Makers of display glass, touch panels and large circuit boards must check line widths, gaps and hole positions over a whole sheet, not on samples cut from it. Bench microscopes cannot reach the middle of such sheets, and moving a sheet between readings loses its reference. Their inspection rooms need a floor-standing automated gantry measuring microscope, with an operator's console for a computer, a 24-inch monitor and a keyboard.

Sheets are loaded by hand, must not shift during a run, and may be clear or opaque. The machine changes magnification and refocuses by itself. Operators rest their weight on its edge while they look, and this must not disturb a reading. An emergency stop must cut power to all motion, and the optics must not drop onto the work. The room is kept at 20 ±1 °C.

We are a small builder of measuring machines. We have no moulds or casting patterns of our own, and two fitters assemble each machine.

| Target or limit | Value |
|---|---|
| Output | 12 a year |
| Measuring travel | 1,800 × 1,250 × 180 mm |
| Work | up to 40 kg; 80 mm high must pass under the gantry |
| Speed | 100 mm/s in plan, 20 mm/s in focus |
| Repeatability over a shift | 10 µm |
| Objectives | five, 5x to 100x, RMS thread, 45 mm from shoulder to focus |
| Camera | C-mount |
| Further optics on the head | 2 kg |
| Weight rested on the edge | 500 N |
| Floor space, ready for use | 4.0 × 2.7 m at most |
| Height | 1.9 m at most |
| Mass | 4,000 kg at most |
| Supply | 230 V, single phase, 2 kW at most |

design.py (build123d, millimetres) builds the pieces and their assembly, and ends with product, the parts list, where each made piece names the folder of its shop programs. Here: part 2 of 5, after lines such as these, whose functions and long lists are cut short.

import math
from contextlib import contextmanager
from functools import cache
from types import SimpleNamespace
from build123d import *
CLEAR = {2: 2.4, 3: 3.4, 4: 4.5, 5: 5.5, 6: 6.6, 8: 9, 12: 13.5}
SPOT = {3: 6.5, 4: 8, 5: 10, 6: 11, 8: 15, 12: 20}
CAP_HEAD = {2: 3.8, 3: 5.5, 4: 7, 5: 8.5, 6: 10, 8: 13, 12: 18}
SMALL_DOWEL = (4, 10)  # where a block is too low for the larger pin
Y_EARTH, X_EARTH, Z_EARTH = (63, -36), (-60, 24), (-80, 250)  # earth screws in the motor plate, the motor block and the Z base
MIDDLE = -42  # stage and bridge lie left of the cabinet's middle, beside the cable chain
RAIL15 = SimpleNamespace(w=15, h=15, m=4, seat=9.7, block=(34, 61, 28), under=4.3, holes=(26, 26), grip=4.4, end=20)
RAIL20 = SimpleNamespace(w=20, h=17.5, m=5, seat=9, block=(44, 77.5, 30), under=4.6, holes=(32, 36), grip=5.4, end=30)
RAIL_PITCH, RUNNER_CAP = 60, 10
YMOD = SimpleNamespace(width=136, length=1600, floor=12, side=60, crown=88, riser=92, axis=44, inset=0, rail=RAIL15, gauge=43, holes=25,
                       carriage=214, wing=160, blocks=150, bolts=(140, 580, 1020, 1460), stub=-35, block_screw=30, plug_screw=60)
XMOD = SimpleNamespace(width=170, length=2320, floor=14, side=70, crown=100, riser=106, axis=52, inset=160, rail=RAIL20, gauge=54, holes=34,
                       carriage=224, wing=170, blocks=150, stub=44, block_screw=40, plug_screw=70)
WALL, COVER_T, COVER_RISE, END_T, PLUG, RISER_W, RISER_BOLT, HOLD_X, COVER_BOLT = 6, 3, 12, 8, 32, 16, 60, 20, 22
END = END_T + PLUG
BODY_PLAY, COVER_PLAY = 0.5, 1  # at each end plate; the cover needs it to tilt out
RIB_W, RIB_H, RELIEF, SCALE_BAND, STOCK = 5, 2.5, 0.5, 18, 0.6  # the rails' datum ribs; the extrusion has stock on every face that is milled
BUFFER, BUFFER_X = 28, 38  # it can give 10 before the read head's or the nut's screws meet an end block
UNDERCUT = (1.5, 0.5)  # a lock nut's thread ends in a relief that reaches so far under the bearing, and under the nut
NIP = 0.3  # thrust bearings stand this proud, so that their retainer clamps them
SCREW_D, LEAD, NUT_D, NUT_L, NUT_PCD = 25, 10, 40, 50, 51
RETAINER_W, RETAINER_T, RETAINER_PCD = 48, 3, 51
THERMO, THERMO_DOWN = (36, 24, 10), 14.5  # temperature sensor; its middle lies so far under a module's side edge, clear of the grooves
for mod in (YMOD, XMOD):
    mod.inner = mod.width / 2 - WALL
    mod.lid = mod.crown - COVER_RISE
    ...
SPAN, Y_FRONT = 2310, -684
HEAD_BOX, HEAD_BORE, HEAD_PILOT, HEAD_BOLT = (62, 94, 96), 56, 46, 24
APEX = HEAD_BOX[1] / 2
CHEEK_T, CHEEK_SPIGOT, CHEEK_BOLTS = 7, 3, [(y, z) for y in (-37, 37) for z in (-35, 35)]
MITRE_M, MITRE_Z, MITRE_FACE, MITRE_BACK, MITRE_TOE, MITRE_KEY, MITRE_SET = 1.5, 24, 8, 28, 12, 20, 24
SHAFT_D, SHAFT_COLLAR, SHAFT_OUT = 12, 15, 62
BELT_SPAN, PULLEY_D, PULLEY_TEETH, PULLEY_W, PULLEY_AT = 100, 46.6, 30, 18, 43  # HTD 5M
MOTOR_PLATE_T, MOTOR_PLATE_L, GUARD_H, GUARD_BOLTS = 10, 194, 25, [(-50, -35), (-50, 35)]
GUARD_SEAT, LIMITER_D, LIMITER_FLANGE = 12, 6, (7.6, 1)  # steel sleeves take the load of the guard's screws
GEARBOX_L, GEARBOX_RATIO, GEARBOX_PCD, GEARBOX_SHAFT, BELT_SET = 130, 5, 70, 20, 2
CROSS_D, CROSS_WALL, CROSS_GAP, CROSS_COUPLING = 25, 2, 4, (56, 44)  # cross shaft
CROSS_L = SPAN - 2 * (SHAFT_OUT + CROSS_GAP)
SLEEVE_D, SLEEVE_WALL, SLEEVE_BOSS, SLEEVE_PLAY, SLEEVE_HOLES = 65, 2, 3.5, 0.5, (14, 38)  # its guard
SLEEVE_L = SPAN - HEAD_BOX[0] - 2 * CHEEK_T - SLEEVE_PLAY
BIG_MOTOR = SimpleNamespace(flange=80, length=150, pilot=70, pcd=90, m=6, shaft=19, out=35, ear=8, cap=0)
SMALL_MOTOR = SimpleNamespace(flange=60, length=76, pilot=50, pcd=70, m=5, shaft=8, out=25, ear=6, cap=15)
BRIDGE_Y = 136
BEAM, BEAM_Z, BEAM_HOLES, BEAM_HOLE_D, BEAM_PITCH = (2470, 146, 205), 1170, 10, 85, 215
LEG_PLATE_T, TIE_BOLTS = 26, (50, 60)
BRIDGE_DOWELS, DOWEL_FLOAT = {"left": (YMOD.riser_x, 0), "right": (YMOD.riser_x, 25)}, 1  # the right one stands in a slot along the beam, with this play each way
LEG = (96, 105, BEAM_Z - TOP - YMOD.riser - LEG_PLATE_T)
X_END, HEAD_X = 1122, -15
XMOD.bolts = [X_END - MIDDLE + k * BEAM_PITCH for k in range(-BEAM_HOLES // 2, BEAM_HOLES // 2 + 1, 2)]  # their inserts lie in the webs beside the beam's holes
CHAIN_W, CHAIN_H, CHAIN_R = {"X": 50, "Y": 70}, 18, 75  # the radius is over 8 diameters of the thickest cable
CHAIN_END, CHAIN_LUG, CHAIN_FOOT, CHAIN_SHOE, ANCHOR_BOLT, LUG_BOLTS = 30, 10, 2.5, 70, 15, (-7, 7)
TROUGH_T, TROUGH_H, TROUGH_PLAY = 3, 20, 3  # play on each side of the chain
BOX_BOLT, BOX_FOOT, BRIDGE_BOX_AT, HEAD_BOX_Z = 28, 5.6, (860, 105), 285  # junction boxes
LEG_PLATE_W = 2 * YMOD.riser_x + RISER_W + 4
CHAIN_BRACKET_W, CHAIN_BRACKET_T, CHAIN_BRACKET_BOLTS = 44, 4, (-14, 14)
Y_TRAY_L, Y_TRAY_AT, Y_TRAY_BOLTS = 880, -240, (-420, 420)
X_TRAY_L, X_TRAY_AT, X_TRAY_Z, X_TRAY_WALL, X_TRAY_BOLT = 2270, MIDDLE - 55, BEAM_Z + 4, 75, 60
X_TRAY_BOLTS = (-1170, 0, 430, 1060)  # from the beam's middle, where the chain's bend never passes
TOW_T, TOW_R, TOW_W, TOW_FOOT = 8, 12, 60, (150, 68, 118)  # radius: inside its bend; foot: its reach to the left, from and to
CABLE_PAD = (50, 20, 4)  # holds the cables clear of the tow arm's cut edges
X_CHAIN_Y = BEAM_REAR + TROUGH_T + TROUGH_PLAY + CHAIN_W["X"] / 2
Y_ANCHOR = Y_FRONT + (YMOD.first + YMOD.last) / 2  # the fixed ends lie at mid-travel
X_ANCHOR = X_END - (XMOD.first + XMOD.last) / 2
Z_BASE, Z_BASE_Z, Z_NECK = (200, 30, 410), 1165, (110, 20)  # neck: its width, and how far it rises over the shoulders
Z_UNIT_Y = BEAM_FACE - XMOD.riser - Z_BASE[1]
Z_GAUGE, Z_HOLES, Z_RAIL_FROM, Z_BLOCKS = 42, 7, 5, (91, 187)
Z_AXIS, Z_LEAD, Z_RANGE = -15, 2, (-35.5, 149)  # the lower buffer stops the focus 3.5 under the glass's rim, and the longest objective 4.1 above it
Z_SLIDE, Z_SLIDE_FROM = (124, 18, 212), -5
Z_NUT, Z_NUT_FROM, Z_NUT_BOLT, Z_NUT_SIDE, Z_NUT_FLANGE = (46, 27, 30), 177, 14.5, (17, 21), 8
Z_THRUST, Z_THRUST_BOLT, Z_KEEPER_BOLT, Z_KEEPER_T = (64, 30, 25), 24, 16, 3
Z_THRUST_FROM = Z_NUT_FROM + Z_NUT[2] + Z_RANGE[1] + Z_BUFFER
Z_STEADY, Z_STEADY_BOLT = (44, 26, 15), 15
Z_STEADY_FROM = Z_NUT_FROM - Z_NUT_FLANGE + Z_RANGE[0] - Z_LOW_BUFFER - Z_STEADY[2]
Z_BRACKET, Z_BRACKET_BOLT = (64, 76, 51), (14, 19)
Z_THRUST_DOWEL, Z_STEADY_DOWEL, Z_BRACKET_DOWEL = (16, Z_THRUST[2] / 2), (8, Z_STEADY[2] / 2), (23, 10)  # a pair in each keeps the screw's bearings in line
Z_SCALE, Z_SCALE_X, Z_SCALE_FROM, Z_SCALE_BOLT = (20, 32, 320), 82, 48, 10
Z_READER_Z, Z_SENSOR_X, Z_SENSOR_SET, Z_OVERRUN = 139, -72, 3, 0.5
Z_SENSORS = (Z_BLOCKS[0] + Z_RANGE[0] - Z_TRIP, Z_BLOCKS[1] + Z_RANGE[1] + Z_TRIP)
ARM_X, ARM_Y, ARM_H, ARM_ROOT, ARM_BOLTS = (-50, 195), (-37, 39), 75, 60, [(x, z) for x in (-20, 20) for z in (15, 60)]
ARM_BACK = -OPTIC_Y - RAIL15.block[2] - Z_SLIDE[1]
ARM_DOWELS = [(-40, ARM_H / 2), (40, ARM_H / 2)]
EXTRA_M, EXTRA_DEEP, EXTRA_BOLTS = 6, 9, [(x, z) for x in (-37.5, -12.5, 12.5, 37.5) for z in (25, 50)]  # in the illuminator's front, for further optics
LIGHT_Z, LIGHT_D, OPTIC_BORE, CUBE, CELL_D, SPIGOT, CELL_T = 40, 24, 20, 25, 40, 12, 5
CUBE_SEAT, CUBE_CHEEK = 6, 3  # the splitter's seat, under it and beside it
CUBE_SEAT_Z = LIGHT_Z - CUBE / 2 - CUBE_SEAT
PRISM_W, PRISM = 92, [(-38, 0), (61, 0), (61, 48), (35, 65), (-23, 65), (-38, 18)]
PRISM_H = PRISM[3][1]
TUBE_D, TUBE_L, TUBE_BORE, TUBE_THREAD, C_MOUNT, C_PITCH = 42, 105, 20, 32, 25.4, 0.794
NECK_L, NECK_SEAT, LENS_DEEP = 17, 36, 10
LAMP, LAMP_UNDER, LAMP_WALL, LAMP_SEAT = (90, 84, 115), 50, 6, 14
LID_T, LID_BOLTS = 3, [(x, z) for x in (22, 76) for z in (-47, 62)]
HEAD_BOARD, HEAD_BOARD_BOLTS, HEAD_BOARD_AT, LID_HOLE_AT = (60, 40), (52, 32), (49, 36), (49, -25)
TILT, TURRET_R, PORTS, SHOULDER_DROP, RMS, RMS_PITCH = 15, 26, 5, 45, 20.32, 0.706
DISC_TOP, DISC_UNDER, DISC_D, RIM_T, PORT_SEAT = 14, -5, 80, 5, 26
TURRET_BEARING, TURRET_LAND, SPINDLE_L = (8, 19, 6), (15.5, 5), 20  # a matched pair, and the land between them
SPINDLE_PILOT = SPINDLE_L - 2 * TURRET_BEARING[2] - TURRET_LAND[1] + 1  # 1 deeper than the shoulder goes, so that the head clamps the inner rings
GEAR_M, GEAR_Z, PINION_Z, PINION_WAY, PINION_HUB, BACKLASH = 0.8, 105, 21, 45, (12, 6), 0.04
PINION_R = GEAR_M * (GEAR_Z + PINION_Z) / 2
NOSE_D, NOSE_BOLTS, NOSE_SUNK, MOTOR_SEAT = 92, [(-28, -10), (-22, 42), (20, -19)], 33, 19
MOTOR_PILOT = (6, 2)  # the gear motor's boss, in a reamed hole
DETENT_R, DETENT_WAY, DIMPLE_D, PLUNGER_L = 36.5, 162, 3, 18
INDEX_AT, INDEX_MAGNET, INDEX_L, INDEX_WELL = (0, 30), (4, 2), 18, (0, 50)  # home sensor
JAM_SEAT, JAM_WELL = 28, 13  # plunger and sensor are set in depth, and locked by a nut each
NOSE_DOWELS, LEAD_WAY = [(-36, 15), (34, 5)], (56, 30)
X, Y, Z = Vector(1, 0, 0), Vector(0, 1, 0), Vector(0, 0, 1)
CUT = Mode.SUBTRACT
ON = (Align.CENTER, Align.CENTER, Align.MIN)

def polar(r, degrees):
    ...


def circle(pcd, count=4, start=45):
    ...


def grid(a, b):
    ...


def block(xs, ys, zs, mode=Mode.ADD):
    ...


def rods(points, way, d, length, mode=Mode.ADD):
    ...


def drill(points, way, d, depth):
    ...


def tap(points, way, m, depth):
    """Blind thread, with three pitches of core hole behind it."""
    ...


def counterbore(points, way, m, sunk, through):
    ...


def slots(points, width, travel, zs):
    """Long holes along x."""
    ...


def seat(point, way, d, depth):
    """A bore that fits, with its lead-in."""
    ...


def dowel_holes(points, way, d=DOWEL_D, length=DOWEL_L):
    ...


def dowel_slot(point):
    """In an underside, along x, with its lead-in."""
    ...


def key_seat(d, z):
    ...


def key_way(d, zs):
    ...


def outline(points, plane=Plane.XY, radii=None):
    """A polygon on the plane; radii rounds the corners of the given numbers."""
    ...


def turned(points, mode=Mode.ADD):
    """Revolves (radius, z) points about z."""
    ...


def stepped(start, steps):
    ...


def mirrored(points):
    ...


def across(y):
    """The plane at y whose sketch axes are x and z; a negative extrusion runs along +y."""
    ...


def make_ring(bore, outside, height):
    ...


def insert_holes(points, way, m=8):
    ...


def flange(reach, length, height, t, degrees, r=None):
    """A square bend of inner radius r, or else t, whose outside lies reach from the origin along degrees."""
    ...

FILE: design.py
# ---------------------------------------------------------------- guides, screws and motors
def module(name):
    return {"X": XMOD, "Y": YMOD}[name]


def guide(size):
    return {15: RAIL15, 20: RAIL20}[size]


def rail_section(rail, play=0):
    r, h = rail.w / 2 + play, rail.h
    return mirrored([(r, 0), (r, 0.3 * h), (r - 2, 0.42 * h), (r - 2, 0.62 * h), (r, 0.75 * h - play), (r, h + play)])


def rail_holes(rail, count):
    return [rail.end + k * RAIL_PITCH for k in range(count)]


@cache
def make_rail(size, count):
    rail = guide(size)
    with BuildPart() as bar:
        extrude(outline(rail_section(rail), across(0)), rail_holes(rail, count)[-1] + rail.end, dir=Y)
        points = [(0, y, rail.h) for y in rail_holes(rail, count)]
        drill(points, -Z, CLEAR[rail.m], rail.h)
        drill(points, -Z, CAP_HEAD[rail.m] + 0.6, rail.h - rail.seat)
    return bar.part


@cache
def make_runner(size):
    rail = guide(size)
    w, length, h = rail.block
    with BuildPart() as runner:
        block((-w / 2, w / 2), (RUNNER_CAP - length / 2, length / 2 - RUNNER_CAP), (rail.under, h))
        block((0.5 - w / 2, w / 2 - 0.5), (-length / 2, length / 2), (rail.under, h - 1))  # end caps with their seals
        extrude(outline(rail_section(rail, 0.04), across(0)), length, both=True, mode=CUT)
        drill([(x, y, h) for x, y in grid(*rail.holes)], -Z, rail.m, rail.grip + 1.5)
    return runner.part


def screw_steps(mod):
    """Ends of the 25 x 10 screw, machined by its maker: (diameter, up to y). On Y a shoulder sets the mitre gear's mounting distance."""
    stub = [(SHAFT_D, mod.inset + 1)] if mod.inset else [(SHAFT_D, MITRE_BACK - APEX), (SHAFT_COLLAR, 1)]
    return stub + [(17, mod.thrust - 24 - UNDERCUT[1]), (15.4, mod.thrust - 24 + UNDERCUT[0]), (17, mod.thrust), (22, mod.thrust + 6),
                   (SCREW_D, mod.length - END - 4), (22, mod.length - END), (17, mod.length - END + 13)]


@cache
def make_ball_screw(name):
    """Along z; the ball track is left plain."""
    mod = module(name)
    with BuildPart() as screw:
        stepped(mod.stub, screw_steps(mod))
        if name == "Y":
            key_seat(SHAFT_D, MITRE_KEY - APEX)
    return screw.part


@cache
def make_ball_nut():
    """Flanged nut 25 x 10; the flange stands on z = 0."""
    with BuildPart() as nut:
        with BuildSketch():
            Circle(31)
            Rectangle(62, 48, mode=Mode.INTERSECT)
        extrude(amount=12)
        rods([(0, 0, 0)], -Z, NUT_D - 0.03, NUT_L)
        drill([(0, 0, 12)], -Z, SCREW_D + 0.1, NUT_L + 12)
        drill([(x, y, 0) for x, y in circle(NUT_PCD)], Z, CLEAR[6], 12)
    return nut.part


@cache
def make_lock_nut(m, d, height):
    """Its face bears on the inner ring alone."""
    with BuildPart() as nut:
        turned([(m / 2, 0), (d / 2 - 2, 0), (d / 2, 2), (d / 2, height), (m / 2, height)])
        with PolarLocations(d / 2, 4):
            block((-2, 2), (-2, 2), (4, height), CUT)
    return nut.part


def motor(flange):
    return {80: BIG_MOTOR, 60: SMALL_MOTOR}[flange]


def motor_case(m):
    """Its face on z = 0, the plug housing toward +x."""
    r, notch = m.flange / 2, (-0.18 * m.flange, 0.18 * m.flange)
    with BuildSketch() as section:
        Rectangle(m.flange, m.flange)
        chamfer(section.vertices(), 0.05 * m.flange)
    extrude(section.sketch, -m.length)
    with Locations(*[(x, y, 0) for x, y in grid(m.flange, m.flange)]):  # room for the screws and the key
        block(notch, notch, (-m.length, -m.ear), CUT)
    plug = [(r, -0.55 * r), (1.45 * r, -0.2 * r), (1.45 * r, 0.2 * r), (r, 0.55 * r)]
    extrude(outline(plug, Plane.XY.offset(-m.length)), 0.4 * m.length, dir=Z)


@cache
def make_encoder_cap(flange):
    m = motor(flange)
    with BuildPart() as cap:
        motor_case(m)
        split(bisect_by=Plane.XY.offset(m.cap - m.length), keep=Keep.BOTTOM)
        chamfer(cap.edges().group_by(Axis.Z)[-1], 0.5)
        fillet(cap.edges().group_by(Axis.Z)[0], 2)
    return cap.part


@cache
def make_motor(flange):
    """Servo motor, without its encoder's cap if it has one."""
    m = motor(flange)
    with BuildPart() as case:
        motor_case(m)
        if m.cap:
            split(bisect_by=Plane.XY.offset(m.cap - m.length), keep=Keep.TOP)
        rods([(0, 0, 0)], Z, m.pilot - 0.04, 3)
        drill([(0, 0, 3)], -Z, m.shaft + 0.1, 15)
        drill([(0, 0, -12)], -Z, 0.5 * flange + 0.6, 0.5 * m.length + 0.1)
        drill([(x, y, 0) for x, y in circle(m.pcd)], -Z, CLEAR[m.m], m.ear)
    return case.part


@cache
def make_rotor(flange):
    m = motor(flange)
    with BuildPart() as rotor:
        stepped(-12.05 - 0.5 * m.length, [(0.5 * flange, -12.05), (m.shaft, m.out)])
    return rotor.part


@cache
def make_coupling(d, length, first, second):
    """Clamp coupling with a disc pack; the first bore starts on z = 0."""
    hub = length / 2 - 2
    with BuildPart() as coupling:
        turned([(first / 2, 0), (d / 2, 0), (d / 2, hub), (d / 2 - 2, hub), (d / 2 - 2, length - hub), (d / 2, length - hub), (d / 2, length),
                (second / 2, length), (second / 2, length / 2), (first / 2, length / 2)])
    return coupling.part


@cache
def make_double_coupling(d, length, hub, first, second):
    """Two clamp hubs, and a spacer between two disc packs, so that it takes offset as well as angle."""
    pack = (length - 2 * hub) / 4
    with BuildPart() as coupling:
        Cylinder(d / 2, length, align=ON)
        for z in (hub, length - hub - pack):
            turned([(d / 2 - 2, z), (d, z), (d, z + pack), (d / 2 - 2, z + pack)], CUT)
        drill([(0, 0, 0)], Z, first, hub)
        drill([(0, 0, hub)], Z, max(first, second) + 1, length - 2 * hub)
        drill([(0, 0, length)], -Z, second, hub)
    return coupling.part


# ---------------------------------------------------------------- linear modules
def body_section(mod, stock=0):
    """Milled on its underside, on the rails' seats and datum ribs, and on the band that takes the scale."""
    w, seat_z, rib_z = mod.width / 2, mod.floor + stock, mod.floor + RIB_H
    grooves = [p for z in (16, 28) for p in ((w, z), (w - 1.5, z + 1), (w - 1.5, z + 4), (w, z + 5))]
    band = [(mod.inner - stock, mod.side - SCALE_BAND), (mod.inner, mod.side - SCALE_BAND)] * bool(stock)
    return mirrored([(w, -stock), *grooves, (w, mod.side - 2), (w - 2, mod.side), (mod.inner - stock, mod.side), *band, (mod.inner, seat_z),
                     (mod.datum + stock, seat_z), (mod.datum + stock, rib_z), (mod.datum - RIB_W, rib_z), (mod.datum - RIB_W, mod.floor - RELIEF)])


def rib_ends(mod):
    """The ribs are milled away under the end blocks."""
    return mod.inset + END + 10, mod.length - END - 10


def cover_section(mod):
    w, flat, t = mod.width / 2, round(0.3 * mod.width), COVER_T
    return mirrored([(flat, mod.crown), (w, mod.lid + t + 1), (w, mod.lid), (w - t, mod.lid), (w - t, mod.lid + 1.8), (flat, mod.crown - t),
                     (flat, mod.lid), (flat - t, mod.lid), (flat - t, mod.crown - t)])


def plug_bolts(mod, y):
    return [(s * (mod.inner - 11), y) for s in (-1, 1)]


def plug_dowels(mod, y):
    return [(s * (mod.inner - 24), y, mod.floor) for s in (-1, 1)]


def plug_ys(mod):
    """Where the end blocks, and the bearing block if there is one, are screwed down."""
    return [END - 18, mod.length - END + 18] + ([mod.inset + END - 18] if mod.inset else [])


def cover_bolts(mod):
    return [(s * COVER_BOLT, y) for s in (-1, 1) for y in plug_ys(mod)[:2]]


def sensor_bolts(mod):
    return [(y + s * 9, mod.side - 12) for y in mod.sensors for s in (-1, 1)]


@cache
def make_module_body(name):
    mod = module(name)
    with BuildPart() as body:
        extrude(outline(body_section(mod), across(END_T + BODY_PLAY)), mod.length - 2 * (END_T + BODY_PLAY), dir=Y)
        for ys in zip(rib_ends(mod), (0, mod.length)):
            block((-mod.gauge, mod.gauge), ys, (mod.floor, mod.side), CUT)
        dowel_holes([p for spot in plug_ys(mod) for p in plug_dowels(mod, spot)], -Z)
        drill([(s * mod.gauge, mod.rail_from + y, 0) for s in (-1, 1) for y in rail_holes(mod.rail, mod.holes)], Z, mod.rail.m, mod.floor)
        drill([(s * HOLD_X, y, 0) for s in (-1, 1) for y in mod.bolts], Z, CLEAR[8], mod.floor)
        drill([(x, y, 0) for spot in plug_ys(mod) for x, y in plug_bolts(mod, spot)], Z, 8, mod.floor)
        side = 1 if name == "X" else -1
        drill([(side * mod.width / 2, y, z) for y, z in sensor_bolts(mod)], -side * X, 3, WALL)
    return body.part


@cache
def make_module_cover(name):
    mod = module(name)
    with BuildPart() as cover:
        extrude(outline(cover_section(mod), across(END_T + COVER_PLAY)), mod.length - 2 * (END_T + COVER_PLAY), dir=Y)
        drill([(x, y, mod.crown) for x, y in cover_bolts(mod)], -Z, CLEAR[4], COVER_T)
    return cover.part


def plug(mod, covered=True):
    """The part of an end block that stands in the body, from y = END_T to END, and if covered the end plate before it, from y = 0."""
    w, top = mod.inner - 0.6, mod.lid - 2
    if covered:
        half, flat = mod.width / 2, round(0.3 * mod.width)
        points = mirrored([(w, mod.floor), (w, top), (flat - 7, top), (flat - 7, mod.crown - COVER_T)])
        extrude(outline(points, across(END_T), {2: 8.5, 5: 8.5}), PLUG, dir=Y)
        extrude(outline(mirrored([(half, 0), (half, mod.lid + COVER_T + 1), (flat, mod.crown)]), across(0)), END_T, dir=Y)
        tap([(s * COVER_BOLT, END - 18, mod.crown - COVER_T) for s in (-1, 1)], -Z, 4, 8.5)
    else:
        block((-w, w), (END_T, END), (mod.floor, top))
    counterbore([(x, y, top) for x, y in plug_bolts(mod, END - 18)], -Z, 8, 12, top - mod.floor)
    dowel_holes(plug_dowels(mod, END - 18), Z)


def buffer_spots(mod):
    return [(s * BUFFER_X, END, mod.axis + 10) for s in (-1, 1)]


def thrust_seat(mod):
    """For two 7203 bearings, their retainer and the buffers."""
    seat((0, END, mod.axis), -Y, 40, 24 - NIP)
    drill([(0, END, mod.axis)], -Y, 33, END + 5)
    tap([(x, END, mod.axis + z) for x, z in circle(RETAINER_PCD, start=0)], -Y, 4, 9)
    tap(buffer_spots(mod), -Y, 6, 10)


@cache
def make_drive_block():
    with BuildPart() as end:
        plug(YMOD)
        rods([(0, 0, YMOD.axis)], -Y, HEAD_PILOT - 0.04, 3)
        thrust_seat(YMOD)
        counterbore([(x, END, YMOD.axis + z) for x, z in grid(2 * HEAD_BOLT, 2 * HEAD_BOLT)], -Y, 5, 10, END)
    return end.part


@cache
def make_bearing_block():
    with BuildPart() as end:
        plug(XMOD, covered=False)
        thrust_seat(XMOD)
    return end.part


@cache
def make_motor_block():
    with BuildPart() as end:
        plug(XMOD)
        seat((0, 0, XMOD.axis), Y, BIG_MOTOR.pilot, 4)
        drill([(0, 0, XMOD.axis)], Y, 50, END)
        tap([(x, 0, XMOD.axis + z) for x, z in circle(BIG_MOTOR.pcd)], Y, 6, 14)
        tap([(X_EARTH[0], 0, X_EARTH[1])], Y, 4, 10)
        drill([(12, END - 10, XMOD.crown)], -Z, 12, XMOD.crown - XMOD.axis)  # lets a key reach the coupling
    return end.part


@cache
def make_idle_block(name):
    mod = module(name)
    with BuildPart() as end:
        plug(mod)
        seat((0, END, mod.axis), -Y, 40, 15)
        tap(buffer_spots(mod), -Y, 6, 10)
    return end.part


@cache
def make_retainer():
    with BuildPart() as ring:
        with BuildSketch():
            RectangleRounded(RETAINER_W, RETAINER_W, 6, rotation=45)
            Circle(16.5, mode=CUT)
            with Locations(*circle(RETAINER_PCD, start=0)):
                Circle(CLEAR[4] / 2, mode=CUT)
        extrude(amount=RETAINER_T)
    return ring.part


def runner_spots(mod):
    return grid(2 * mod.gauge, mod.blocks)


def runner_bolts(mod):
    return [(x + a, y + b) for x, y in runner_spots(mod) for a, b in grid(*mod.rail.holes)]


def reader_bolts(mod):
    return [(mod.inner - 7.5, mod.reader_z + s * 5) for s in (-1, 1)]


def riser_dowels(mod, sides=("left", "right")):
    """Two hold the Z base. The bridge has one at each end, about which it turns while the cross shaft's couplings square it."""
    return [(-mod.riser_x, 0), (mod.riser_x, 0)] if mod is XMOD else [BRIDGE_DOWELS[side] for side in sides]


@cache
def make_carriage(name):
    mod = module(name)
    w, half, wing, out = mod.inner - 1, mod.carriage / 2, mod.wing / 2, mod.riser_x + RISER_W / 2
    plan = mirrored([(w, -half), (w, -wing), (out, -wing), (out, wing), (w, wing), (w, half)])
    with BuildPart() as carriage:
        block((-w, w), (-half, half), (mod.seat, mod.deck))
        extrude(outline(plan, Plane.XY.offset(mod.side + 2), dict.fromkeys((1, 4, 7, 10), 8.5)), mod.deck - mod.side - 2, dir=Z)
        for s in (-1, 1):
            block((s * (out - RISER_W), s * out), (-wing, wing), (mod.deck, mod.riser))
        block((-25, 25), (half - NUT_L, half), (mod.axis - 25, mod.seat))
        with BuildSketch(Plane.XY.offset(mod.axis + 15)) as channel:  # clears the screw
            with Locations((0, -NUT_L - 5)):
                RectangleRounded(30, mod.carriage + 10, 8.5)
        extrude(channel.sketch, -mod.axis, mode=CUT)
        seat((0, half, mod.axis), -Y, NUT_D, NUT_L + 10)
        tap([(x, half, mod.axis + z) for x, z in circle(NUT_PCD)], -Y, 6, 15)
        grip = mod.block_screw - mod.rail.grip
        counterbore([(x, y, mod.deck) for x, y in runner_bolts(mod)], -Z, mod.rail.m, mod.deck - mod.seat - grip, mod.deck - mod.seat)
        tap([(x, y, mod.riser) for x, y in grid(2 * mod.riser_x, 2 * RISER_BOLT)], -Z, 8, 17)
        tap([(x, -half, z) for x, z in reader_bolts(mod)], Y, 3, 7)
        dowel_holes([(x, y, mod.riser) for x, y in riser_dowels(mod)], -Z)
    return carriage.part


@cache
def make_buffer():
    with BuildPart() as buffer:
        turned([(0, -8), (3, -8), (3, 0), (7, 0), (7, BUFFER - 2), (5, BUFFER), (0, BUFFER)])
    return buffer.part


@cache
def make_tape_scale(name):
    mod = module(name)
    with BuildPart() as tape:
        block((-0.3, 0), (0, mod.last - mod.first + 30), (-4, 4))
    return tape.part


@cache
def make_read_head():
    with BuildPart() as head:
        block((-9, 9), (-6.4, 6.4), (0, 15))
        drill([(s * 5, 0, 0) for s in (-1, 1)], Z, CLEAR[3], 15)
    return head.part


@cache
def make_limit_sensor():
    with BuildPart() as sensor:
        block((-17, 17), (-8, 12), (0, 15))
        chamfer(sensor.edges().group_by(Axis.Z)[-1], 2)
        drill([(s * 9, 0, 0) for s in (-1, 1)], Z, CLEAR[3], 15)
    return sensor.part


@cache
def make_temperature_sensor():
    """With its battery and radio; its back is glued on"""
    with BuildPart() as sensor:
        Box(*THERMO, align=ON)
        chamfer(sensor.edges().group_by(Axis.Z)[-1], 2)
    return sensor.part


# ---------------------------------------------------------------- Y drive; the origin is where the two shafts cross
HEAD_ZS = (-YMOD.axis, HEAD_BOX[2] - YMOD.axis)
GEARBOX_BOLTS = [(BELT_SPAN + x, y) for x, y in circle(GEARBOX_PCD, start=0)]


@cache
def make_gear_head():
    w = HEAD_BOX[0] / 2
    with BuildPart() as head:
        block((-w, w), (-APEX, APEX), HEAD_ZS)
        for s in (-1, 1):
            seat((s * w, 0, 0), -s * X, HEAD_BORE, 2 * w)
            tap([(s * w, y, z) for y, z in CHEEK_BOLTS], -s * X, 5, 11)
        seat((0, APEX, 0), -Y, HEAD_PILOT, APEX - 12)
        tap([(x, APEX, z) for x, z in grid(2 * HEAD_BOLT, 2 * HEAD_BOLT)], -Y, 5, 12)
    return head.part


def cheek(front, t):
    """A plate on z = 0 with a spigot for the head, and a seat for a 6001 bearing."""
    block((front, APEX), HEAD_ZS, (0, t))
    rods([(0, 0, 0)], -Z, HEAD_BORE - 0.04, CHEEK_SPIGOT)
    seat((0, 0, -CHEEK_SPIGOT), Z, 28, 8)
    drill([(0, 0, 0)], Z, 20, t)
    drill([(y, z, 0) for y, z in CHEEK_BOLTS], Z, CLEAR[5], t)


@cache
def make_head_cheek():
    with BuildPart() as plate:
        cheek(-APEX, CHEEK_T)
    return plate.part


@cache
def make_inner_cheek():
    """The boss carries the shaft guard."""
    with BuildPart() as plate:
        rods([(0, 0, CHEEK_T)], Z, SLEEVE_D - 2 * SLEEVE_WALL - 0.5, SLEEVE_BOSS)
        cheek(-APEX, CHEEK_T)
        drill([(0, 0, CHEEK_T)], Z, 20, SLEEVE_BOSS)
    return plate.part


@cache
def make_motor_plate():
    """The left head's outer cheek, drawn out to the front (+x) to carry the gearbox, which slides to tension the belt."""
    t = MOTOR_PLATE_T
    with BuildPart() as plate:
        cheek(-APEX, t)
        block((APEX, MOTOR_PLATE_L - APEX), HEAD_ZS, (0, t))
        slots([(BELT_SPAN, 0)], 60.1, 2 * BELT_SET, (0, 3.5))
        drill([(BELT_SPAN, 0, 0)], Z, 40, t)
        slots(GEARBOX_BOLTS, CLEAR[5], 2 * BELT_SET, (0, t))
        drill([(-y, z, 0) for y, z in GUARD_BOLTS] + [(*Y_EARTH, 0)], Z, 4, t)
    return plate.part


@cache
def make_belt_guard():
    with BuildPart() as guard:
        block((-APEX, MOTOR_PLATE_L - APEX), HEAD_ZS, (0, GUARD_H))
        fillet(guard.edges().group_by(Axis.Z)[-1], 2)
        block((2.5 - APEX, MOTOR_PLATE_L - APEX - 2.5), (HEAD_ZS[0] + 2.5, HEAD_ZS[1] - 2.5), (0, GUARD_H - 2.5), CUT)
        rods([(-y, z, 0) for y, z in GUARD_BOLTS], Z, 12, GUARD_H - 1)
        drill([(-y, z, GUARD_H) for y, z in GUARD_BOLTS], -Z, SPOT[4], GUARD_H - GUARD_SEAT)
        drill([(-y, z, 0) for y, z in GUARD_BOLTS], Z, LIMITER_D + 0.3, GUARD_SEAT)
    return guard.part


@cache
def make_limiter():
    """Its end stands on the motor plate, and its flange keeps the guard."""
    d, t = LIMITER_FLANGE
    with BuildPart() as sleeve:
        stepped(0, [(LIMITER_D, GUARD_SEAT), (d, GUARD_SEAT + t)])
        drill([(0, 0, 0)], Z, CLEAR[4], GUARD_SEAT + t)
    return sleeve.part


def flank(teeth, m, backlash, count=4):
    """Points (across, out) up one involute flank of a tooth that points outward, from the root."""
    r = m * teeth / 2
    base, root, tip = r * math.cos(math.radians(20)), r - 1.25 * m, r + m
    involute = lambda q: math.sqrt(max((q / base) ** 2 - 1, 0)) - math.acos(min(base / q, 1))
    half = (math.pi * m / 2 - backlash) / (2 * r) + involute(r)
    radii = [root] * (root < base) + [max(base, root) + (tip - max(base, root)) * k / (count - 1) for k in range(count)]
    return [(q * math.sin(half - involute(q)), q * math.cos(half - involute(q))) for q in radii]


@cache
def make_mitre_gear():
    """Straight bevel gear; the apex is the origin, the hub lies toward +z, the key and its set screw along +x."""
    r = MITRE_M * MITRE_Z / 2
    cone = r * math.sqrt(2)
    toe = 1 - MITRE_FACE / cone
    heel = lambda side, out: Vector(out / math.sqrt(2), side, 2 * r - out / math.sqrt(2))
    side = flank(MITRE_Z * math.sqrt(2), MITRE_M, 0.08)
    tooth = [heel(*p) for p in mirrored([(side[0][0], side[0][1] - 0.6)] + side)]
    root = heel(0, cone - 1.25 * MITRE_M)
    with BuildPart() as gear:
        turned([(SHAFT_D / 2, MITRE_TOE), (9.5, MITRE_TOE), (9.5, root.Z * toe + 1), (root.X * toe - 1, root.Z * toe + 1), (root.X * toe, root.Z * toe), (root.X, root.Z),
                (root.X - 1.5, root.Z + 1.5), (13, root.Z + 1.5), (13, MITRE_BACK - 0.5), (8.5, MITRE_BACK - 0.5), (8.5, MITRE_BACK), (SHAFT_D / 2, MITRE_BACK)])
        one = Solid.make_loft([Wire.make_polygon([p * f for p in tooth]) for f in (toe + 0.01, 0.99)], ruled=True)
        with PolarLocations(0, MITRE_Z):
            add(one)
        key_way(SHAFT_D, (MITRE_TOE, MITRE_BACK))
        drill([(0, 0, MITRE_SET)], X, 4, 13)
    return gear.part


def head_shaft_ends(left):
    """From the gear's apex; +z is the gear's side."""
    return (-SHAFT_OUT if left else -HEAD_BOX[0] / 2 - CHEEK_T), SHAFT_OUT


def head_shaft_keys(left):
    return [MITRE_KEY] + [PULLEY_AT + PULLEY_W / 2] * left


@cache
def make_head_shaft(left):
    start, end = head_shaft_ends(left)
    with BuildPart() as shaft:
        stepped(start, [(SHAFT_D, -MITRE_BACK), (SHAFT_COLLAR, MITRE_TOE), (SHAFT_D, end)])
        chamfer([shaft.edges().sort_by(Axis.Z)[k] for k in (0, -1)], 0.5)
        for z in head_shaft_keys(left):
            key_seat(SHAFT_D, z)
    return shaft.part


@cache
def make_cross_shaft():
    return make_ring(CROSS_D - 2 * CROSS_WALL, CROSS_D, CROSS_L)


@cache
def make_shaft_guard():
    """Keeps hands and sleeves from the cross shaft; a key reaches the couplings through its holes."""
    with BuildPart() as guard:
        Cylinder(SLEEVE_D / 2, SLEEVE_L, align=ON)
        Hole(SLEEVE_D / 2 - SLEEVE_WALL)
        drill([(SLEEVE_D / 2, 0, z) for hole in SLEEVE_HOLES for z in (hole, SLEEVE_L - hole)], -X, 9, 2 * SLEEVE_WALL)
    return guard.part


@cache
def make_pulley(bore):
    r = PULLEY_D / 2
    with BuildPart() as pulley:
        turned([(bore / 2, 0), (r + 3, 0), (r + 3, 1), (r, 1), (r, PULLEY_W - 1), (r + 3, PULLEY_W - 1), (r + 3, PULLEY_W), (bore / 2, PULLEY_W)])
        drill([(x, y, 1) for x, y in circle(PULLEY_D - 1, PULLEY_TEETH, 6)], Z, 3.2, PULLEY_W - 2)
        key_way(bore, (0, PULLEY_W))
        drill([(0, 0, PULLEY_W / 2)], X, 4, r)
    return pulley.part


@cache
def make_belt():
    """Its back and cords; the teeth are left off"""
    with BuildPart() as belt:
        with BuildSketch():
            SlotCenterToCenter(BELT_SPAN, PULLEY_D + 3.4)
            SlotCenterToCenter(BELT_SPAN, PULLEY_D, mode=CUT)
        extrude(amount=7.5, both=True)
    return belt.part


@cache
def make_gearbox():
    """Planetary gearbox, size 80: its output face on z = 0, the motor's on z = -GEARBOX_L."""
    with BuildPart() as case:
        stepped(-66, [(80, 0), (59.96, 3)])
        block((-40, 40), (-40, 40), (-GEARBOX_L, -66))
        chamfer(case.edges().filter_by(Axis.Z).filter_by(lambda e: e.length < 65 and e.center().Z < -66), 3)
        drill([(0, 0, 3)], -Z, GEARBOX_SHAFT + 0.1, 13)
        drill([(0, 0, -10)], -Z, 50.1, 50.2)
        drill([(0, 0, -GEARBOX_L)], Z, 36.1, GEARBOX_L - 60)
        drill([(0, 0, -GEARBOX_L)], Z, BIG_MOTOR.pilot, 4)
        drill([(x, y, 0) for x, y in circle(GEARBOX_PCD, start=0)], -Z, 5, 12)
        drill([(x, y, -GEARBOX_L) for x, y in circle(BIG_MOTOR.pcd)], Z, 6, 15)
    return case.part


GEARBOX_OUT = PULLEY_AT + PULLEY_W - HEAD_BOX[0] / 2


@cache
def make_gearbox_output():
    with BuildPart() as carrier:
        stepped(-60.15, [(50, -10.05), (GEARBOX_SHAFT, GEARBOX_OUT)])
        key_seat(GEARBOX_SHAFT, GEARBOX_OUT - PULLEY_W / 2)
    return carrier.part


@cache
def make_gearbox_input():
    with BuildPart() as sun:
        stepped(10 - GEARBOX_L, [(36, -60.25)])
        drill([(0, 0, -GEARBOX_L)], Z, BIG_MOTOR.shaft, BIG_MOTOR.out + 2)
    return sun.part


# ---------------------------------------------------------------- bridge
BEAM_FRONT = [(X_END - MIDDLE - y, BEAM[2] / 2 + s * HOLD_X) for y in XMOD.bolts for s in (-1, 1)]
BEAM_BACK = {8: [(x, X_TRAY_Z - TROUGH_T + X_TRAY_BOLT - BEAM_Z) for x in X_TRAY_BOLTS], 4: [(BRIDGE_BOX_AT[0] + s * BOX_BOLT, BRIDGE_BOX_AT[1]) for s in (-1, 1)]}
BEAM_UNDER = [(s * SPAN / 2 + x, y) for s in (-1, 1) for x, y in grid(*TIE_BOLTS)]


@cache
def make_beam():
    with BuildPart() as beam:
        Box(*BEAM, align=ON)
        with GridLocations(BEAM_PITCH, 0, BEAM_HOLES, 1):
            Hole(BEAM_HOLE_D / 2)
        insert_holes([(x, -BEAM[1] / 2, z) for x, z in BEAM_FRONT], Y)
        for m, spots in BEAM_BACK.items():
            insert_holes([(x, BEAM[1] / 2, z) for x, z in spots], -Y, m)
        insert_holes([(x, y, 0) for x, y in BEAM_UNDER], Z, 12)
    return beam.part


@cache
def make_leg():
    with BuildPart() as leg:
        Box(*LEG, align=ON)
        drill([(x, y, 0) for x, y in grid(*TIE_BOLTS)], Z, 14, LEG[2])
    return leg.part


@cache
def make_leg_plate():
    with BuildPart() as plate:
        Box(LEG_PLATE_W, YMOD.wing, LEG_PLATE_T, align=ON)
        counterbore([(x, y, LEG_PLATE_T) for x, y in grid(2 * YMOD.riser_x, 2 * RISER_BOLT)], -Z, 8, 10, LEG_PLATE_T)
        counterbore([(x, y, 0) for x, y in grid(*TIE_BOLTS)], Z, 12, 13, LEG_PLATE_T)
        dowel_holes([(*BRIDGE_DOWELS["left"], 0)], Z)
        dowel_slot((*BRIDGE_DOWELS["right"], 0))
        tap([(-LEG_PLATE_W / 2, y, LEG_PLATE_T / 2) for y in CHAIN_BRACKET_BOLTS], X, 4, 10)
    return plate.part


CHAIN_BRACKET_RISE = TROUGH_T + CHAIN_H / 2 + 2 * CHAIN_R - YMOD.riser - LEG_PLATE_T / 2


@cache
def make_chain_bracket():
    """Carries the Y chain's moving end on the right leg plate"""
    with BuildPart() as bracket:
        with BuildSketch():
            with Locations((0, CHAIN_BRACKET_RISE / 2)):
                RectangleRounded(CHAIN_BRACKET_W, CHAIN_BRACKET_RISE + CHAIN_H, 4)
        extrude(amount=CHAIN_BRACKET_T)
        drill([(x, 0, 0) for x in CHAIN_BRACKET_BOLTS], Z, CLEAR[4], CHAIN_BRACKET_T)
        drill([(x, CHAIN_BRACKET_RISE, 0) for x in LUG_BOLTS], Z, 4, CHAIN_BRACKET_T)
    return bracket.part

def trough(name, length, wall, anchor):
    """A chain's guide, folded from sheet, along x; the wall at -y has the given height. Gives half its width."""
    reach = CHAIN_W[name] / 2 + TROUGH_PLAY + TROUGH_T
    Box(length, 2 * reach - 4 * TROUGH_T, TROUGH_T, align=ON)
    flange(reach, length, TROUGH_H, TROUGH_T, 90)
    flange(reach, length, wall, TROUGH_T, 270)
    drill([(anchor + CHAIN_END / 2, s * ANCHOR_BOLT, 0) for s in (-1, 1)], Z, 4, TROUGH_T)
    return reach


@cache
def make_y_tray():
    with BuildPart() as tray:
        trough("Y", Y_TRAY_L, TROUGH_H, Y_ANCHOR - Y_TRAY_AT)
        drill([(x, 0, 0) for x in Y_TRAY_BOLTS], Z, CLEAR[8], TROUGH_T)
    return tray.part


@cache
def make_x_tray():
    """Its tall wall lies on the back of the beam."""
    with BuildPart() as tray:
        reach = trough("X", X_TRAY_L, X_TRAY_WALL, X_ANCHOR - X_TRAY_AT)
        drill([(MIDDLE + x - X_TRAY_AT, -reach, X_TRAY_BOLT) for x in X_TRAY_BOLTS], Y, CLEAR[8], TROUGH_T)
    return tray.part


def chain_loop(name):
    """From the chain's fixed end, along it: the moving end, and the centre of the loop."""
    mod, moving = module(name), (BRIDGE_Y - Y_ANCHOR if name == "Y" else HEAD_X - X_ANCHOR) - CHAIN_END / 2
    return moving, (moving - (mod.last - mod.first) / 2) / 2 - CHAIN_SHOE - 10


def chain_link(w, x0, x1):
    block((x0, x1), (-w / 2, w / 2), (-CHAIN_H / 2, CHAIN_H / 2))
    block((x0, x1), (3 - w / 2, w / 2 - 3), (2 - CHAIN_H / 2, CHAIN_H / 2 - 2), CUT)


def tie_comb(w):
    """Teeth at an end link, to which the cables are tied."""
    zs = (-CHAIN_H / 2, CHAIN_FOOT - CHAIN_H / 2)
    block((CHAIN_END - 3, CHAIN_END + 12), (-w / 2, w / 2), zs)
    with GridLocations(0, 10, 1, w // 10 - 1):
        block((CHAIN_END + 2, CHAIN_END + 13), (-1, 1), zs, CUT)
        block((CHAIN_END + 2, CHAIN_END + 8), (-2.5, 2.5), zs, CUT)


@cache
def make_chain_anchor(w):
    """The chain's fixed end link; the chain leaves toward -x."""
    with BuildPart() as link:
        chain_link(w, -15, 0)
        block((0, CHAIN_END), (-w / 2, w / 2), (-CHAIN_H / 2, CHAIN_FOOT - CHAIN_H / 2))
        tie_comb(w)
        drill([(CHAIN_END / 2, s * ANCHOR_BOLT, 0) for s in (-1, 1)], -Z, CLEAR[4], CHAIN_H)
    return link.part


@cache
def make_chain_end(w):
    """Its moving end link, with the lug on +y."""
    with BuildPart() as link:
        chain_link(w, -15, 0)
        block((0, CHAIN_END), (w / 2 - 2, w / 2 + CHAIN_LUG), (-CHAIN_H / 2, CHAIN_H / 2))
        tie_comb(w)
        drill([(CHAIN_END / 2 + x, 0, 0) for x in LUG_BOLTS], Y, CLEAR[4], w)
    return link.part


@cache
def make_chain_bend(w):
    """The links in its bend, which travels at half the axis's speed; the straight runs are drawn with the cables"""
    with BuildPart() as bend:
        with BuildSketch(Plane.YZ):
            with Locations((0, CHAIN_R)):
                Rectangle(w, CHAIN_H)
                Rectangle(w - 6, CHAIN_H - 4, mode=CUT)
        revolve(axis=Axis((0, 0, 0), -Y), revolution_arc=180)
        for s, length in ((-1, CHAIN_SHOE), (1, 5)):
            with Locations((0, 0, s * CHAIN_R)):
                chain_link(w, 0, length)
        with Locations(*[Rot(0, -20 * k - 10, 0) for k in range(9)]):
            block((-6, 6), (3 - w / 2, w / 2 - 3), (0, 2 * CHAIN_R), CUT)
    return bend.part


# ---------------------------------------------------------------- Z unit
Z_MOUNT = [(x, BEAM_Z + BEAM[2] / 2 - Z_BASE_Z + z) for x, z in grid(2 * RISER_BOLT, 2 * XMOD.riser_x)]
Z_DOWELS = [(0, BEAM_Z + BEAM[2] / 2 - Z_BASE_Z + z) for z, _ in riser_dowels(XMOD)]
Z_SCALE_BOLTS = [(Z_SCALE_X, Z_SCALE_FROM + z) for z in (Z_SCALE_BOLT, Z_SCALE[2] - Z_SCALE_BOLT)]
Z_SENSOR_BOLTS = [(Z_SENSOR_X, z + s * 9) for z in Z_SENSORS for s in (-1, 1)]
Z_THRUST_BOLTS = [(s * Z_THRUST_BOLT, Z_THRUST[2] / 2) for s in (-1, 1)]
Z_STEADY_BOLTS = [(s * Z_STEADY_BOLT, Z_STEADY[2] / 2) for s in (-1, 1)]
Z_BRACKET_BOLTS = [(s * Z_BRACKET_BOLT[0], Z_BRACKET_BOLT[1]) for s in (-1, 1)]
Z_THRUST_DOWELS, Z_STEADY_DOWELS, Z_BRACKET_DOWELS = (mirrored([spot]) for spot in (Z_THRUST_DOWEL, Z_STEADY_DOWEL, Z_BRACKET_DOWEL))
Z_UPPER_DOWELS, Z_LOWER_DOWELS = [(x, 0, Z_THRUST_FROM + z) for x, z in Z_THRUST_DOWELS], [(x, 0, Z_STEADY_FROM + z) for x, z in Z_STEADY_DOWELS]
Z_RUNNER_BOLTS = [(s * Z_GAUGE + a, z + b) for s in (-1, 1) for z in Z_BLOCKS for a, b in grid(*RAIL15.holes)]
Z_NUT_BOLTS = [(s * Z_NUT_SIDE[0], Z_NUT_SIDE[1]) for s in (-1, 1)]
X_TOW_BOLTS = [(s * 18, Z_BASE[1] / 2) for s in (-1, 1)]
Z_BACK = -RAIL15.block[2]  # of the slide
Z_FACE = Z_BACK - Z_SLIDE[1]
Z_RUNNER_SUNK = Z_SLIDE[1] + RAIL15.grip - 16


@cache
def make_z_base():
    w, t, h = Z_BASE
    neck, shoulder = Z_NECK[0] / 2, h - Z_NECK[1]
    with BuildPart() as base:
        extrude(outline(mirrored([(w / 2, 0), (w / 2, shoulder), (neck, shoulder), (neck, h)]), across(0), {2: 8.5, 5: 8.5}), t, dir=Y)
        tap([(s * Z_GAUGE, 0, Z_RAIL_FROM + z) for s in (-1, 1) for z in rail_holes(RAIL15, Z_HOLES)], Y, 4, 12)
        counterbore([(x, 0, z) for x, z in Z_MOUNT], Y, 8, 9, t)
        dowel_holes([(x, t, z) for x, z in Z_DOWELS], -Y)
        dowel_holes(Z_UPPER_DOWELS, Y)
        dowel_holes(Z_LOWER_DOWELS, Y, *SMALL_DOWEL)
        dowel_holes([(x, y, h) for x, y in Z_BRACKET_DOWELS], -Z)
        tap([(x, 0, Z_THRUST_FROM + z) for x, z in Z_THRUST_BOLTS], Y, 5, 13)
        tap([(x, 0, Z_STEADY_FROM + z) for x, z in Z_STEADY_BOLTS] + [(x, 0, z) for x, z in Z_SCALE_BOLTS], Y, 4, 12)
        tap([(x, 0, z) for x, z in Z_SENSOR_BOLTS], Y, 3, 7)
        tap([(s * BOX_BOLT, t, HEAD_BOX_Z) for s in (-1, 1)] + [(Z_EARTH[0], t, Z_EARTH[1])], -Y, 4, 9)
        tap([(x, y, h) for x, y in Z_BRACKET_BOLTS], -Z, 6, 13)
        tap([(x, y, 0) for x, y in X_TOW_BOLTS], Z, 5, 11)
    return base.part


TOW_REACH = X_CHAIN_Y + CHAIN_W["X"] / 2 + CHAIN_LUG + TOW_T - Z_UNIT_Y
TOW_LUG_Z = X_TRAY_Z + CHAIN_H / 2 + 2 * CHAIN_R - Z_BASE_Z + TOW_T
# Under the arm: before its bend, before its foot, on the foot, and at the edge where the cables leave; x, y and turn
TOW_PADS = [(0, TOW_REACH - 2 * TOW_T - CABLE_PAD[1], 0), (0, TOW_FOOT[2] + 2 * CABLE_PAD[1], 0),
            (-TOW_FOOT[0] / 2, sum(TOW_FOOT[1:]) / 2, 90), (CABLE_PAD[0] / 2 - TOW_FOOT[0], TOW_FOOT[1] + CABLE_PAD[1] / 2, 0)]


@cache
def make_tow_arm():
    """Reaches under the beam to the X chain. The cables are tied to its outside, over rubber pads, and leave along its foot"""
    with BuildPart() as arm:
        block((-TOW_W / 2, TOW_W / 2), (3, TOW_REACH - TOW_R - TOW_T), (0, TOW_T))
        block((-TOW_FOOT[0], 0), TOW_FOOT[1:], (0, TOW_T))
        flange(TOW_REACH, TOW_W, TOW_LUG_Z + CHAIN_H / 2, TOW_T, 90, TOW_R)
        drill([(x, y, 0) for x, y in X_TOW_BOLTS], Z, CLEAR[5], TOW_T)
        drill([(x, TOW_REACH, TOW_LUG_Z) for x in LUG_BOLTS], -Y, 4, TOW_T)
    return arm.part


@cache
def make_cable_pad():
    with BuildPart() as pad:
        Box(*CABLE_PAD, align=ON)
    return pad.part


@cache
def make_z_slide():
    w, t, h = Z_SLIDE
    with BuildPart() as slide:
        block((-w / 2, w / 2), (Z_FACE, Z_BACK), (Z_SLIDE_FROM, Z_SLIDE_FROM + h))
        counterbore([(x, Z_FACE, z) for x, z in Z_RUNNER_BOLTS], Y, 4, Z_RUNNER_SUNK, t)
        counterbore([(x, Z_FACE, Z_NUT_FROM + z) for x, z in Z_NUT_BOLTS], Y, 5, 7, t)
        counterbore([(x, Z_BACK, Z_SLIDE_FROM + z) for x, z in ARM_BOLTS], -Y, 6, 7, t)
        dowel_holes([(x, Z_FACE, Z_SLIDE_FROM + z) for x, z in ARM_DOWELS], Y)
        tap([(w / 2, Z_FACE + 7, Z_READER_Z + s * 10) for s in (-1, 1)], -X, 3, 8)
    return slide.part


@cache
def make_z_nut_housing():
    w, deep, h = Z_NUT
    with BuildPart() as housing:
        block((-w / 2, w / 2), (Z_BACK, Z_BACK + deep), (0, h))
        seat((0, Z_AXIS, 0), Z, 22, h)
        tap([(s * Z_NUT_BOLT, Z_AXIS, 0) for s in (-1, 1)], Z, 4, 10)
        tap([(x, Z_BACK, z) for x, z in Z_NUT_BOLTS], Y, 5, 11)
    return housing.part


@cache
def make_z_thrust_block():
    w, deep, h = Z_THRUST
    with BuildPart() as housing:
        block((-w / 2, w / 2), (-deep, 0), (0, h))
        seat((0, Z_AXIS, h), -Z, 22, 14 - NIP)
        drill([(0, Z_AXIS, 0)], Z, 17, h)
        tap([(s * Z_KEEPER_BOLT, Z_AXIS, h) for s in (-1, 1)], -Z, 3, 7)
        counterbore([(x, -deep, z) for x, z in Z_THRUST_BOLTS], Y, 5, 6, deep)
        dowel_holes([(x, 0, z) for x, z in Z_THRUST_DOWELS], -Y)
    return housing.part


@cache
def make_z_keeper():
    with BuildPart() as keeper:
        with BuildSketch():
            RectangleRounded(44, 28, 4)
            Circle(9, mode=CUT)
            with GridLocations(2 * Z_KEEPER_BOLT, 0, 2, 1):
                Circle(CLEAR[3] / 2, mode=CUT)
        extrude(amount=Z_KEEPER_T)
    return keeper.part


@cache
def make_z_steady():
    w, deep, h = Z_STEADY
    with BuildPart() as housing:
        block((-w / 2, w / 2), (-deep, 0), (0, h))
        seat((0, Z_AXIS, h), -Z, 13, 6)
        drill([(0, Z_AXIS, h)], -Z, 11, 9)
        counterbore([(x, -deep, z) for x, z in Z_STEADY_BOLTS], Y, 4, 6, deep)
        dowel_holes([(x, 0, z) for x, z in Z_STEADY_DOWELS], -Y, *SMALL_DOWEL)
    return housing.part


@cache
def make_z_bracket():
    w, deep, h = Z_BRACKET
    front = Z_AXIS - w / 2
    with BuildPart() as bracket:
        block((-w / 2, w / 2), (front, front + deep), (0, h))
        with BuildSketch() as window:  # round the coupling
            with Locations((0, front)):
                RectangleRounded(38, -2 * front, 8.5)
        extrude(window.sketch, h - 16, mode=CUT)
        seat((0, Z_AXIS, h), -Z, SMALL_MOTOR.pilot, 3.5)
        drill([(0, Z_AXIS, h)], -Z, 24, 16)
        tap([(x, Z_AXIS + y, h) for x, y in circle(SMALL_MOTOR.pcd)], -Z, 5, 12)
        counterbore([(x, y, h) for x, y in Z_BRACKET_BOLTS], -Z, 6, 12, h)
        dowel_holes([(x, y, 0) for x, y in Z_BRACKET_DOWELS], Z)
    return bracket.part


Z_SEAT = Z_THRUST_FROM + Z_THRUST[2] + NIP
Z_MOTOR_FACE = Z_BASE[2] + Z_BRACKET[2]
Z_STEADY_TOP = Z_STEADY_FROM + Z_STEADY[2]


@cache
def make_z_screw():
    with BuildPart() as screw:
        stepped(Z_STEADY_TOP - 7, [(6, Z_STEADY_TOP - 1), (8, Z_STEADY_TOP + 2), (12, Z_SEAT - 14),
                                   (8, Z_SEAT - UNDERCUT[0]), (6.4, Z_SEAT + UNDERCUT[1]), (8, Z_SEAT + 10), (6, Z_MOTOR_FACE - 31)])
    return screw.part


@cache
def make_z_ball_nut():
    with BuildPart() as nut:
        with BuildSketch():
            Circle(18.5)
            Rectangle(37, 24, mode=Mode.INTERSECT)
        extrude(amount=-Z_NUT_FLANGE)
        rods([(0, 0, 0)], Z, 21.97, Z_NUT[2])
        Hole(6.05)
        drill([(s * Z_NUT_BOLT, 0, 0) for s in (-1, 1)], -Z, CLEAR[4], Z_NUT_FLANGE)
    return nut.part


@cache
def make_z_scale():
    w, deep, h = Z_SCALE
    with BuildPart() as scale_case:
        block((-w / 2, w / 2), (-deep, 0), (0, h))
        chamfer(scale_case.edges().filter_by(Axis.Z).group_by(Axis.Y)[0], 2)
        counterbore([(0, -deep, z) for z in (Z_SCALE_BOLT, h - Z_SCALE_BOLT)], Y, 4, 6, deep)
    return scale_case.part


@cache
def make_z_reader():
    with BuildPart() as reader:
        block((0, 9.5), (Z_FACE + 1, -8), (-28, 28))
        drill([(0, Z_FACE + 7, s * 10) for s in (-1, 1)], X, CLEAR[3], 9.5)
    return reader.part


@cache
def make_z_sensor():
    """Its slots set the switching point."""
    with BuildPart() as sensor:
        block((-20, 20), (-9, 18), (0, 25))
        fillet(sensor.edges().filter_by(Axis.Y).group_by(Axis.Z)[-1], 8)
        slots([(s * 9, 0) for s in (-1, 1)], CLEAR[3], 2 * Z_SENSOR_SET, (0, 25))
        slots([(s * 9, 0) for s in (-1, 1)], SPOT[3], 2 * Z_SENSOR_SET, (15, 25))
    return sensor.part


# ---------------------------------------------------------------- microscope
TURRET = Pos(0, TURRET_R * math.cos(math.radians(TILT)), TURRET_R * math.sin(math.radians(TILT)) - SHOULDER_DROP) * Rot(TILT, 0, 0)
PINION_AT, DETENT_AT = polar(PINION_R, PINION_WAY), polar(DETENT_R, DETENT_WAY)
MOTOR_WELL = (PINION_AT[0], 47)
PORT_AT = [Rot(0, 0, 360 * k / PORTS) * Pos(0, -TURRET_R, 0) * Rot(-TILT, 0, 0) for k in range(PORTS)]


@cache
def make_illuminator():
    (x0, x1), (y0, y1) = ARM_X, ARM_Y
    with BuildPart() as arm:
        extrude(outline([(x0, y0), (x1, y0), (x1, y1), (ARM_ROOT, y1), (ARM_ROOT, ARM_BACK), (x0, ARM_BACK)], radii={0: 4, 3: 10.5}), ARM_H, dir=Z)
        seat((0, 0, ARM_H), -Z, CELL_D, ARM_H - CUBE_SEAT_Z)
        drill([(0, 0, 0)], Z, OPTIC_BORE, ARM_H)
        drill([(x1, 0, LIGHT_Z)], -X, LIGHT_D, x1 - 5)
        seat((x1, 0, LIGHT_Z), -X, NECK_SEAT, SPIGOT + 1)
        drill([(*MOTOR_WELL, 0)], Z, 32, 40)
        drill([(*INDEX_WELL, 0)], Z, 24, 40)
        drill([(INDEX_WELL[0], *LEAD_WAY)], X, 9, ARM_ROOT)  # for the leads of the turret's motor and sensor
        dowel_holes([(x, y, 0) for x, y in NOSE_DOWELS], Z)
        dowel_holes([(x, ARM_BACK, z) for x, z in ARM_DOWELS], -Y)
        drill([(x0, 0, CUBE_SEAT_Z + CUBE_SEAT / 2)], X, 5, -x0)
        drill([(x0, 0, CUBE_SEAT_Z + CUBE_SEAT / 2)], X, 5.5, 10)
        counterbore([(x, y, ARM_H) for x, y in NOSE_BOLTS], -Z, 4, NOSE_SUNK, ARM_H)
        tap([(x, ARM_BACK, z) for x, z in ARM_BOLTS], -Y, 6, 11)
        tap([(x, y0, z) for x, z in EXTRA_BOLTS], Y, EXTRA_M, EXTRA_DEEP)
        drill([(0, y0, ARM_H - SPIGOT / 2)], Y, 5, -y0)
        drill([(x1 - SPIGOT / 2, y1, LIGHT_Z)], -Y, 5, y1)
    return arm.part


def spigoted(d, length, spigot_d, bore, lens_d):
    """Outside and inside of a collar on z = 0 with a spigot on each side, and a lens seat in the upper one."""
    r, top, lens = spigot_d / 2 - 0.02, length + SPIGOT, lens_d / 2 + 0.05
    return ([(r - 0.5, -SPIGOT), (r, 0.5 - SPIGOT), (r, 0), (d / 2, 0), (d / 2, length), (r, length), (r, top - 0.5), (r - 0.5, top)],
            [(lens, top), (lens, top - LENS_DEEP), (bore / 2, top - LENS_DEEP), (bore / 2, -SPIGOT)])


@cache
def make_collar(sizes):
    outside, inside = spigoted(*sizes)
    with BuildPart() as collar:
        turned(outside + inside)
    return collar.part


@cache
def make_lens(d):
    with BuildPart() as lens:
        with BuildSketch(Plane.XZ):
            with BuildLine():
                Polyline((d / 2, 5), (d / 2, 0), (0, 0), (0, 8))
                TangentArc((0, 8), (d / 2, 5), tangent=(1, 0))
            make_face()
        revolve()
    return lens.part


@cache
def make_splitter():
    with BuildPart() as cube:
        Box(CUBE, CUBE, CUBE, align=ON)
    return cube.part


@cache
def make_splitter_seat():
    """Its cheeks centre the cube; it is turned until the lamp's light lies on the axis, and a set screw locks it"""
    with BuildPart() as holder:
        Cylinder(CELL_D / 2 - 0.02, CUBE_SEAT + CUBE_CHEEK, align=ON)
        Hole(OPTIC_BORE / 2)
        block((-CELL_D, CELL_D), (-CUBE / 2 - 0.05, CUBE / 2 + 0.05), (CUBE_SEAT, CUBE), CUT)
    return holder.part


@cache
def make_tube_housing():
    with BuildPart() as housing:
        extrude(outline(PRISM, Plane.YZ), PRISM_W / 2, both=True)
        seat((0, 0, 0), Z, CELL_D, SPIGOT + 1)
        drill([(0, 0, 0)], Z, TUBE_THREAD - 1, PRISM_H)
        drill([(0, 0, PRISM_H)], -Z, TUBE_THREAD, 14)
        drill([(0, PRISM[0][0], SPIGOT / 2)], Y, 5, -PRISM[0][0])
    return housing.part


def tube_profile():
    """M32 x 1 below, C-mount above, each with its relief."""
    low, r, top = TUBE_THREAD / 2, TUBE_D / 2, C_MOUNT / 2
    return [(low - 0.8, -12), (low, -11.2), (low, -2.5), (low - 1, -2.5), (low - 1, 0), (r, 0), (r, TUBE_L - 16), (r - 4, TUBE_L - 12), (r - 4, TUBE_L),
            (top - 0.8, TUBE_L), (top - 0.8, TUBE_L + 1.5), (top, TUBE_L + 1.5), (top, TUBE_L + 4.4), (top - 0.6, TUBE_L + 5)]


@cache
def make_camera_tube():
    with BuildPart() as tube:
        turned([(TUBE_BORE / 2, -12), *tube_profile(), (TUBE_BORE / 2, TUBE_L + 5)])
    return tube.part


@cache
def make_camera():
    with BuildPart() as camera:
        Box(44, 44, 42, align=ON)
        chamfer(camera.edges().filter_by(Axis.Z), 4)
        drill([(0, 0, 0)], Z, C_MOUNT, 6)
        drill([(0, 0, 0)], Z, 20, 17.5)
    return camera.part


@cache
def make_lamp_house():
    """x from the neck, on the lamp's axis; open to the rear."""
    w, deep, h = LAMP
    back = (deep - LID_T) / 2
    with BuildPart() as house:
        block((0, w), (back - deep, back), (-LAMP_UNDER, h - LAMP_UNDER))
        fillet(house.edges().filter_by(Axis.Y), 3)
        with BuildSketch(across(back)) as room:
            with Locations(((LAMP_SEAT + w - LAMP_WALL) / 2, h / 2 - LAMP_UNDER)):
                RectangleRounded(w - LAMP_SEAT - LAMP_WALL, h - 2 * LAMP_WALL, 10.5)
        extrude(room.sketch, deep - LAMP_WALL, mode=CUT)
        seat((0, 0, 0), X, NECK_SEAT, LAMP_SEAT + 1)
        tap([(x, back, z) for x, z in LID_BOLTS], -Y, 3, 8)
        drill([(SPIGOT / 2, back, 0)], -Y, 5, back)
        drill([(SPIGOT / 2, back, 0)], -Y, 5.5, 8)
    return house.part


@cache
def make_lamp_lid():
    w, _, h = LAMP
    with BuildPart() as lid:
        with BuildSketch():
            with Locations((w / 2, h / 2 - LAMP_UNDER)):
                RectangleRounded(w, h, 3)
            with Locations((HEAD_BOARD_AT[0], 0)), GridLocations(0, 7, 1, 4):  # vents
                SlotOverall(50, 3, mode=CUT)
        extrude(amount=LID_T)
        drill([(x, y, 0) for x, y in LID_BOLTS], Z, CLEAR[3], LID_T)
        drill([(HEAD_BOARD_AT[0] + x, HEAD_BOARD_AT[1] + y, 0) for x, y in grid(*HEAD_BOARD_BOLTS)], Z, 3, LID_T)
        drill([(*LID_HOLE_AT, 0)], Z, 16, LID_T)
    return lid.part


@cache
def make_grommet(hole, t):
    with BuildPart() as grommet:
        r = hole / 2
        turned([(r - 2.5, -2), (r + 1.5, -2), (r + 1.5, 0), (r, 0), (r, t), (r + 1.5, t), (r + 1.5, t + 2), (r - 2.5, t + 2)])
    return grommet.part


@cache
def make_led():
    with BuildPart() as led:
        with BuildSketch():
            RegularPolygon(11, 6)
        extrude(amount=1.6)
        turned([(0, 1.6), (3.5, 1.6), (3, 4), (1.5, 5.2), (0, 5.5)])
    return led.part


@cache
def make_turret_base():
    """A wedge between the illuminator and the leaning disc, on the turret's axis."""
    under, to_turret = DISC_TOP + 1, TURRET.inverse()
    with BuildPart() as base:
        with BuildSketch(Plane.XY.offset(under)) as plan:
            Circle(NOSE_D / 2)
            with Locations(PINION_AT):
                Circle(14)
            fillet(plan.vertices().sort_by_distance((*PINION_AT, 0))[:2], 8.5)
        extrude(amount=50)
        split(bisect_by=Plane(to_turret), keep=Keep.BOTTOM)
        rods([(0, 0, DISC_TOP)], Z, 11.4, 1)
        seat((0, 0, DISC_TOP), Z, TURRET_BEARING[0], SPINDLE_PILOT)
        tap([(0, 0, DISC_TOP + SPINDLE_PILOT)], Z, 6, 11)
        drill([(*p, under) for p in (INDEX_AT, DETENT_AT)], Z, 5, JAM_SEAT - under)
        drill([(*p, JAM_SEAT) for p in (INDEX_AT, DETENT_AT)], Z, JAM_WELL, 20)
        drill([(*PINION_AT, MOTOR_SEAT)], Z, 17, 40)
        seat((*PINION_AT, MOTOR_SEAT), -Z, *MOTOR_PILOT)
        seat((*PINION_AT, MOTOR_SEAT - MOTOR_PILOT[1]), Z, *MOTOR_PILOT)
        drill([(PINION_AT[0] + s * 5.5, PINION_AT[1], under) for s in (-1, 1)], Z, CLEAR[2], 10)
        drill([(*PINION_AT, under)], Z, 16, 2)
        down = Plane(to_turret).z_dir * -1
        drill([to_turret.position], down, 18, 50)
        tap([(to_turret * Pos(x, y)).position for x, y in NOSE_BOLTS], down, 4, 10)
        dowel_holes([(to_turret * Pos(x, y)).position for x, y in NOSE_DOWELS], down)
    return base.part


def spur_gear(teeth, z):
    side = flank(teeth, GEAR_M, BACKLASH)
    points = [(Rot(0, 0, 360 * k / teeth) * Pos(out, -way)).position for k in range(teeth) for way, out in mirrored(side)]
    return outline([(p.X, p.Y) for p in points], Plane.XY.offset(z))


def disc_profile():
    """The underside is a cone square to the objectives, 1 proud of their flat seats."""
    rise = math.tan(math.radians(TILT))
    return [(11, DISC_UNDER), (DISC_D / 2, DISC_UNDER + (DISC_D / 2 - 11) * rise), (DISC_D / 2, DISC_TOP - RIM_T)]
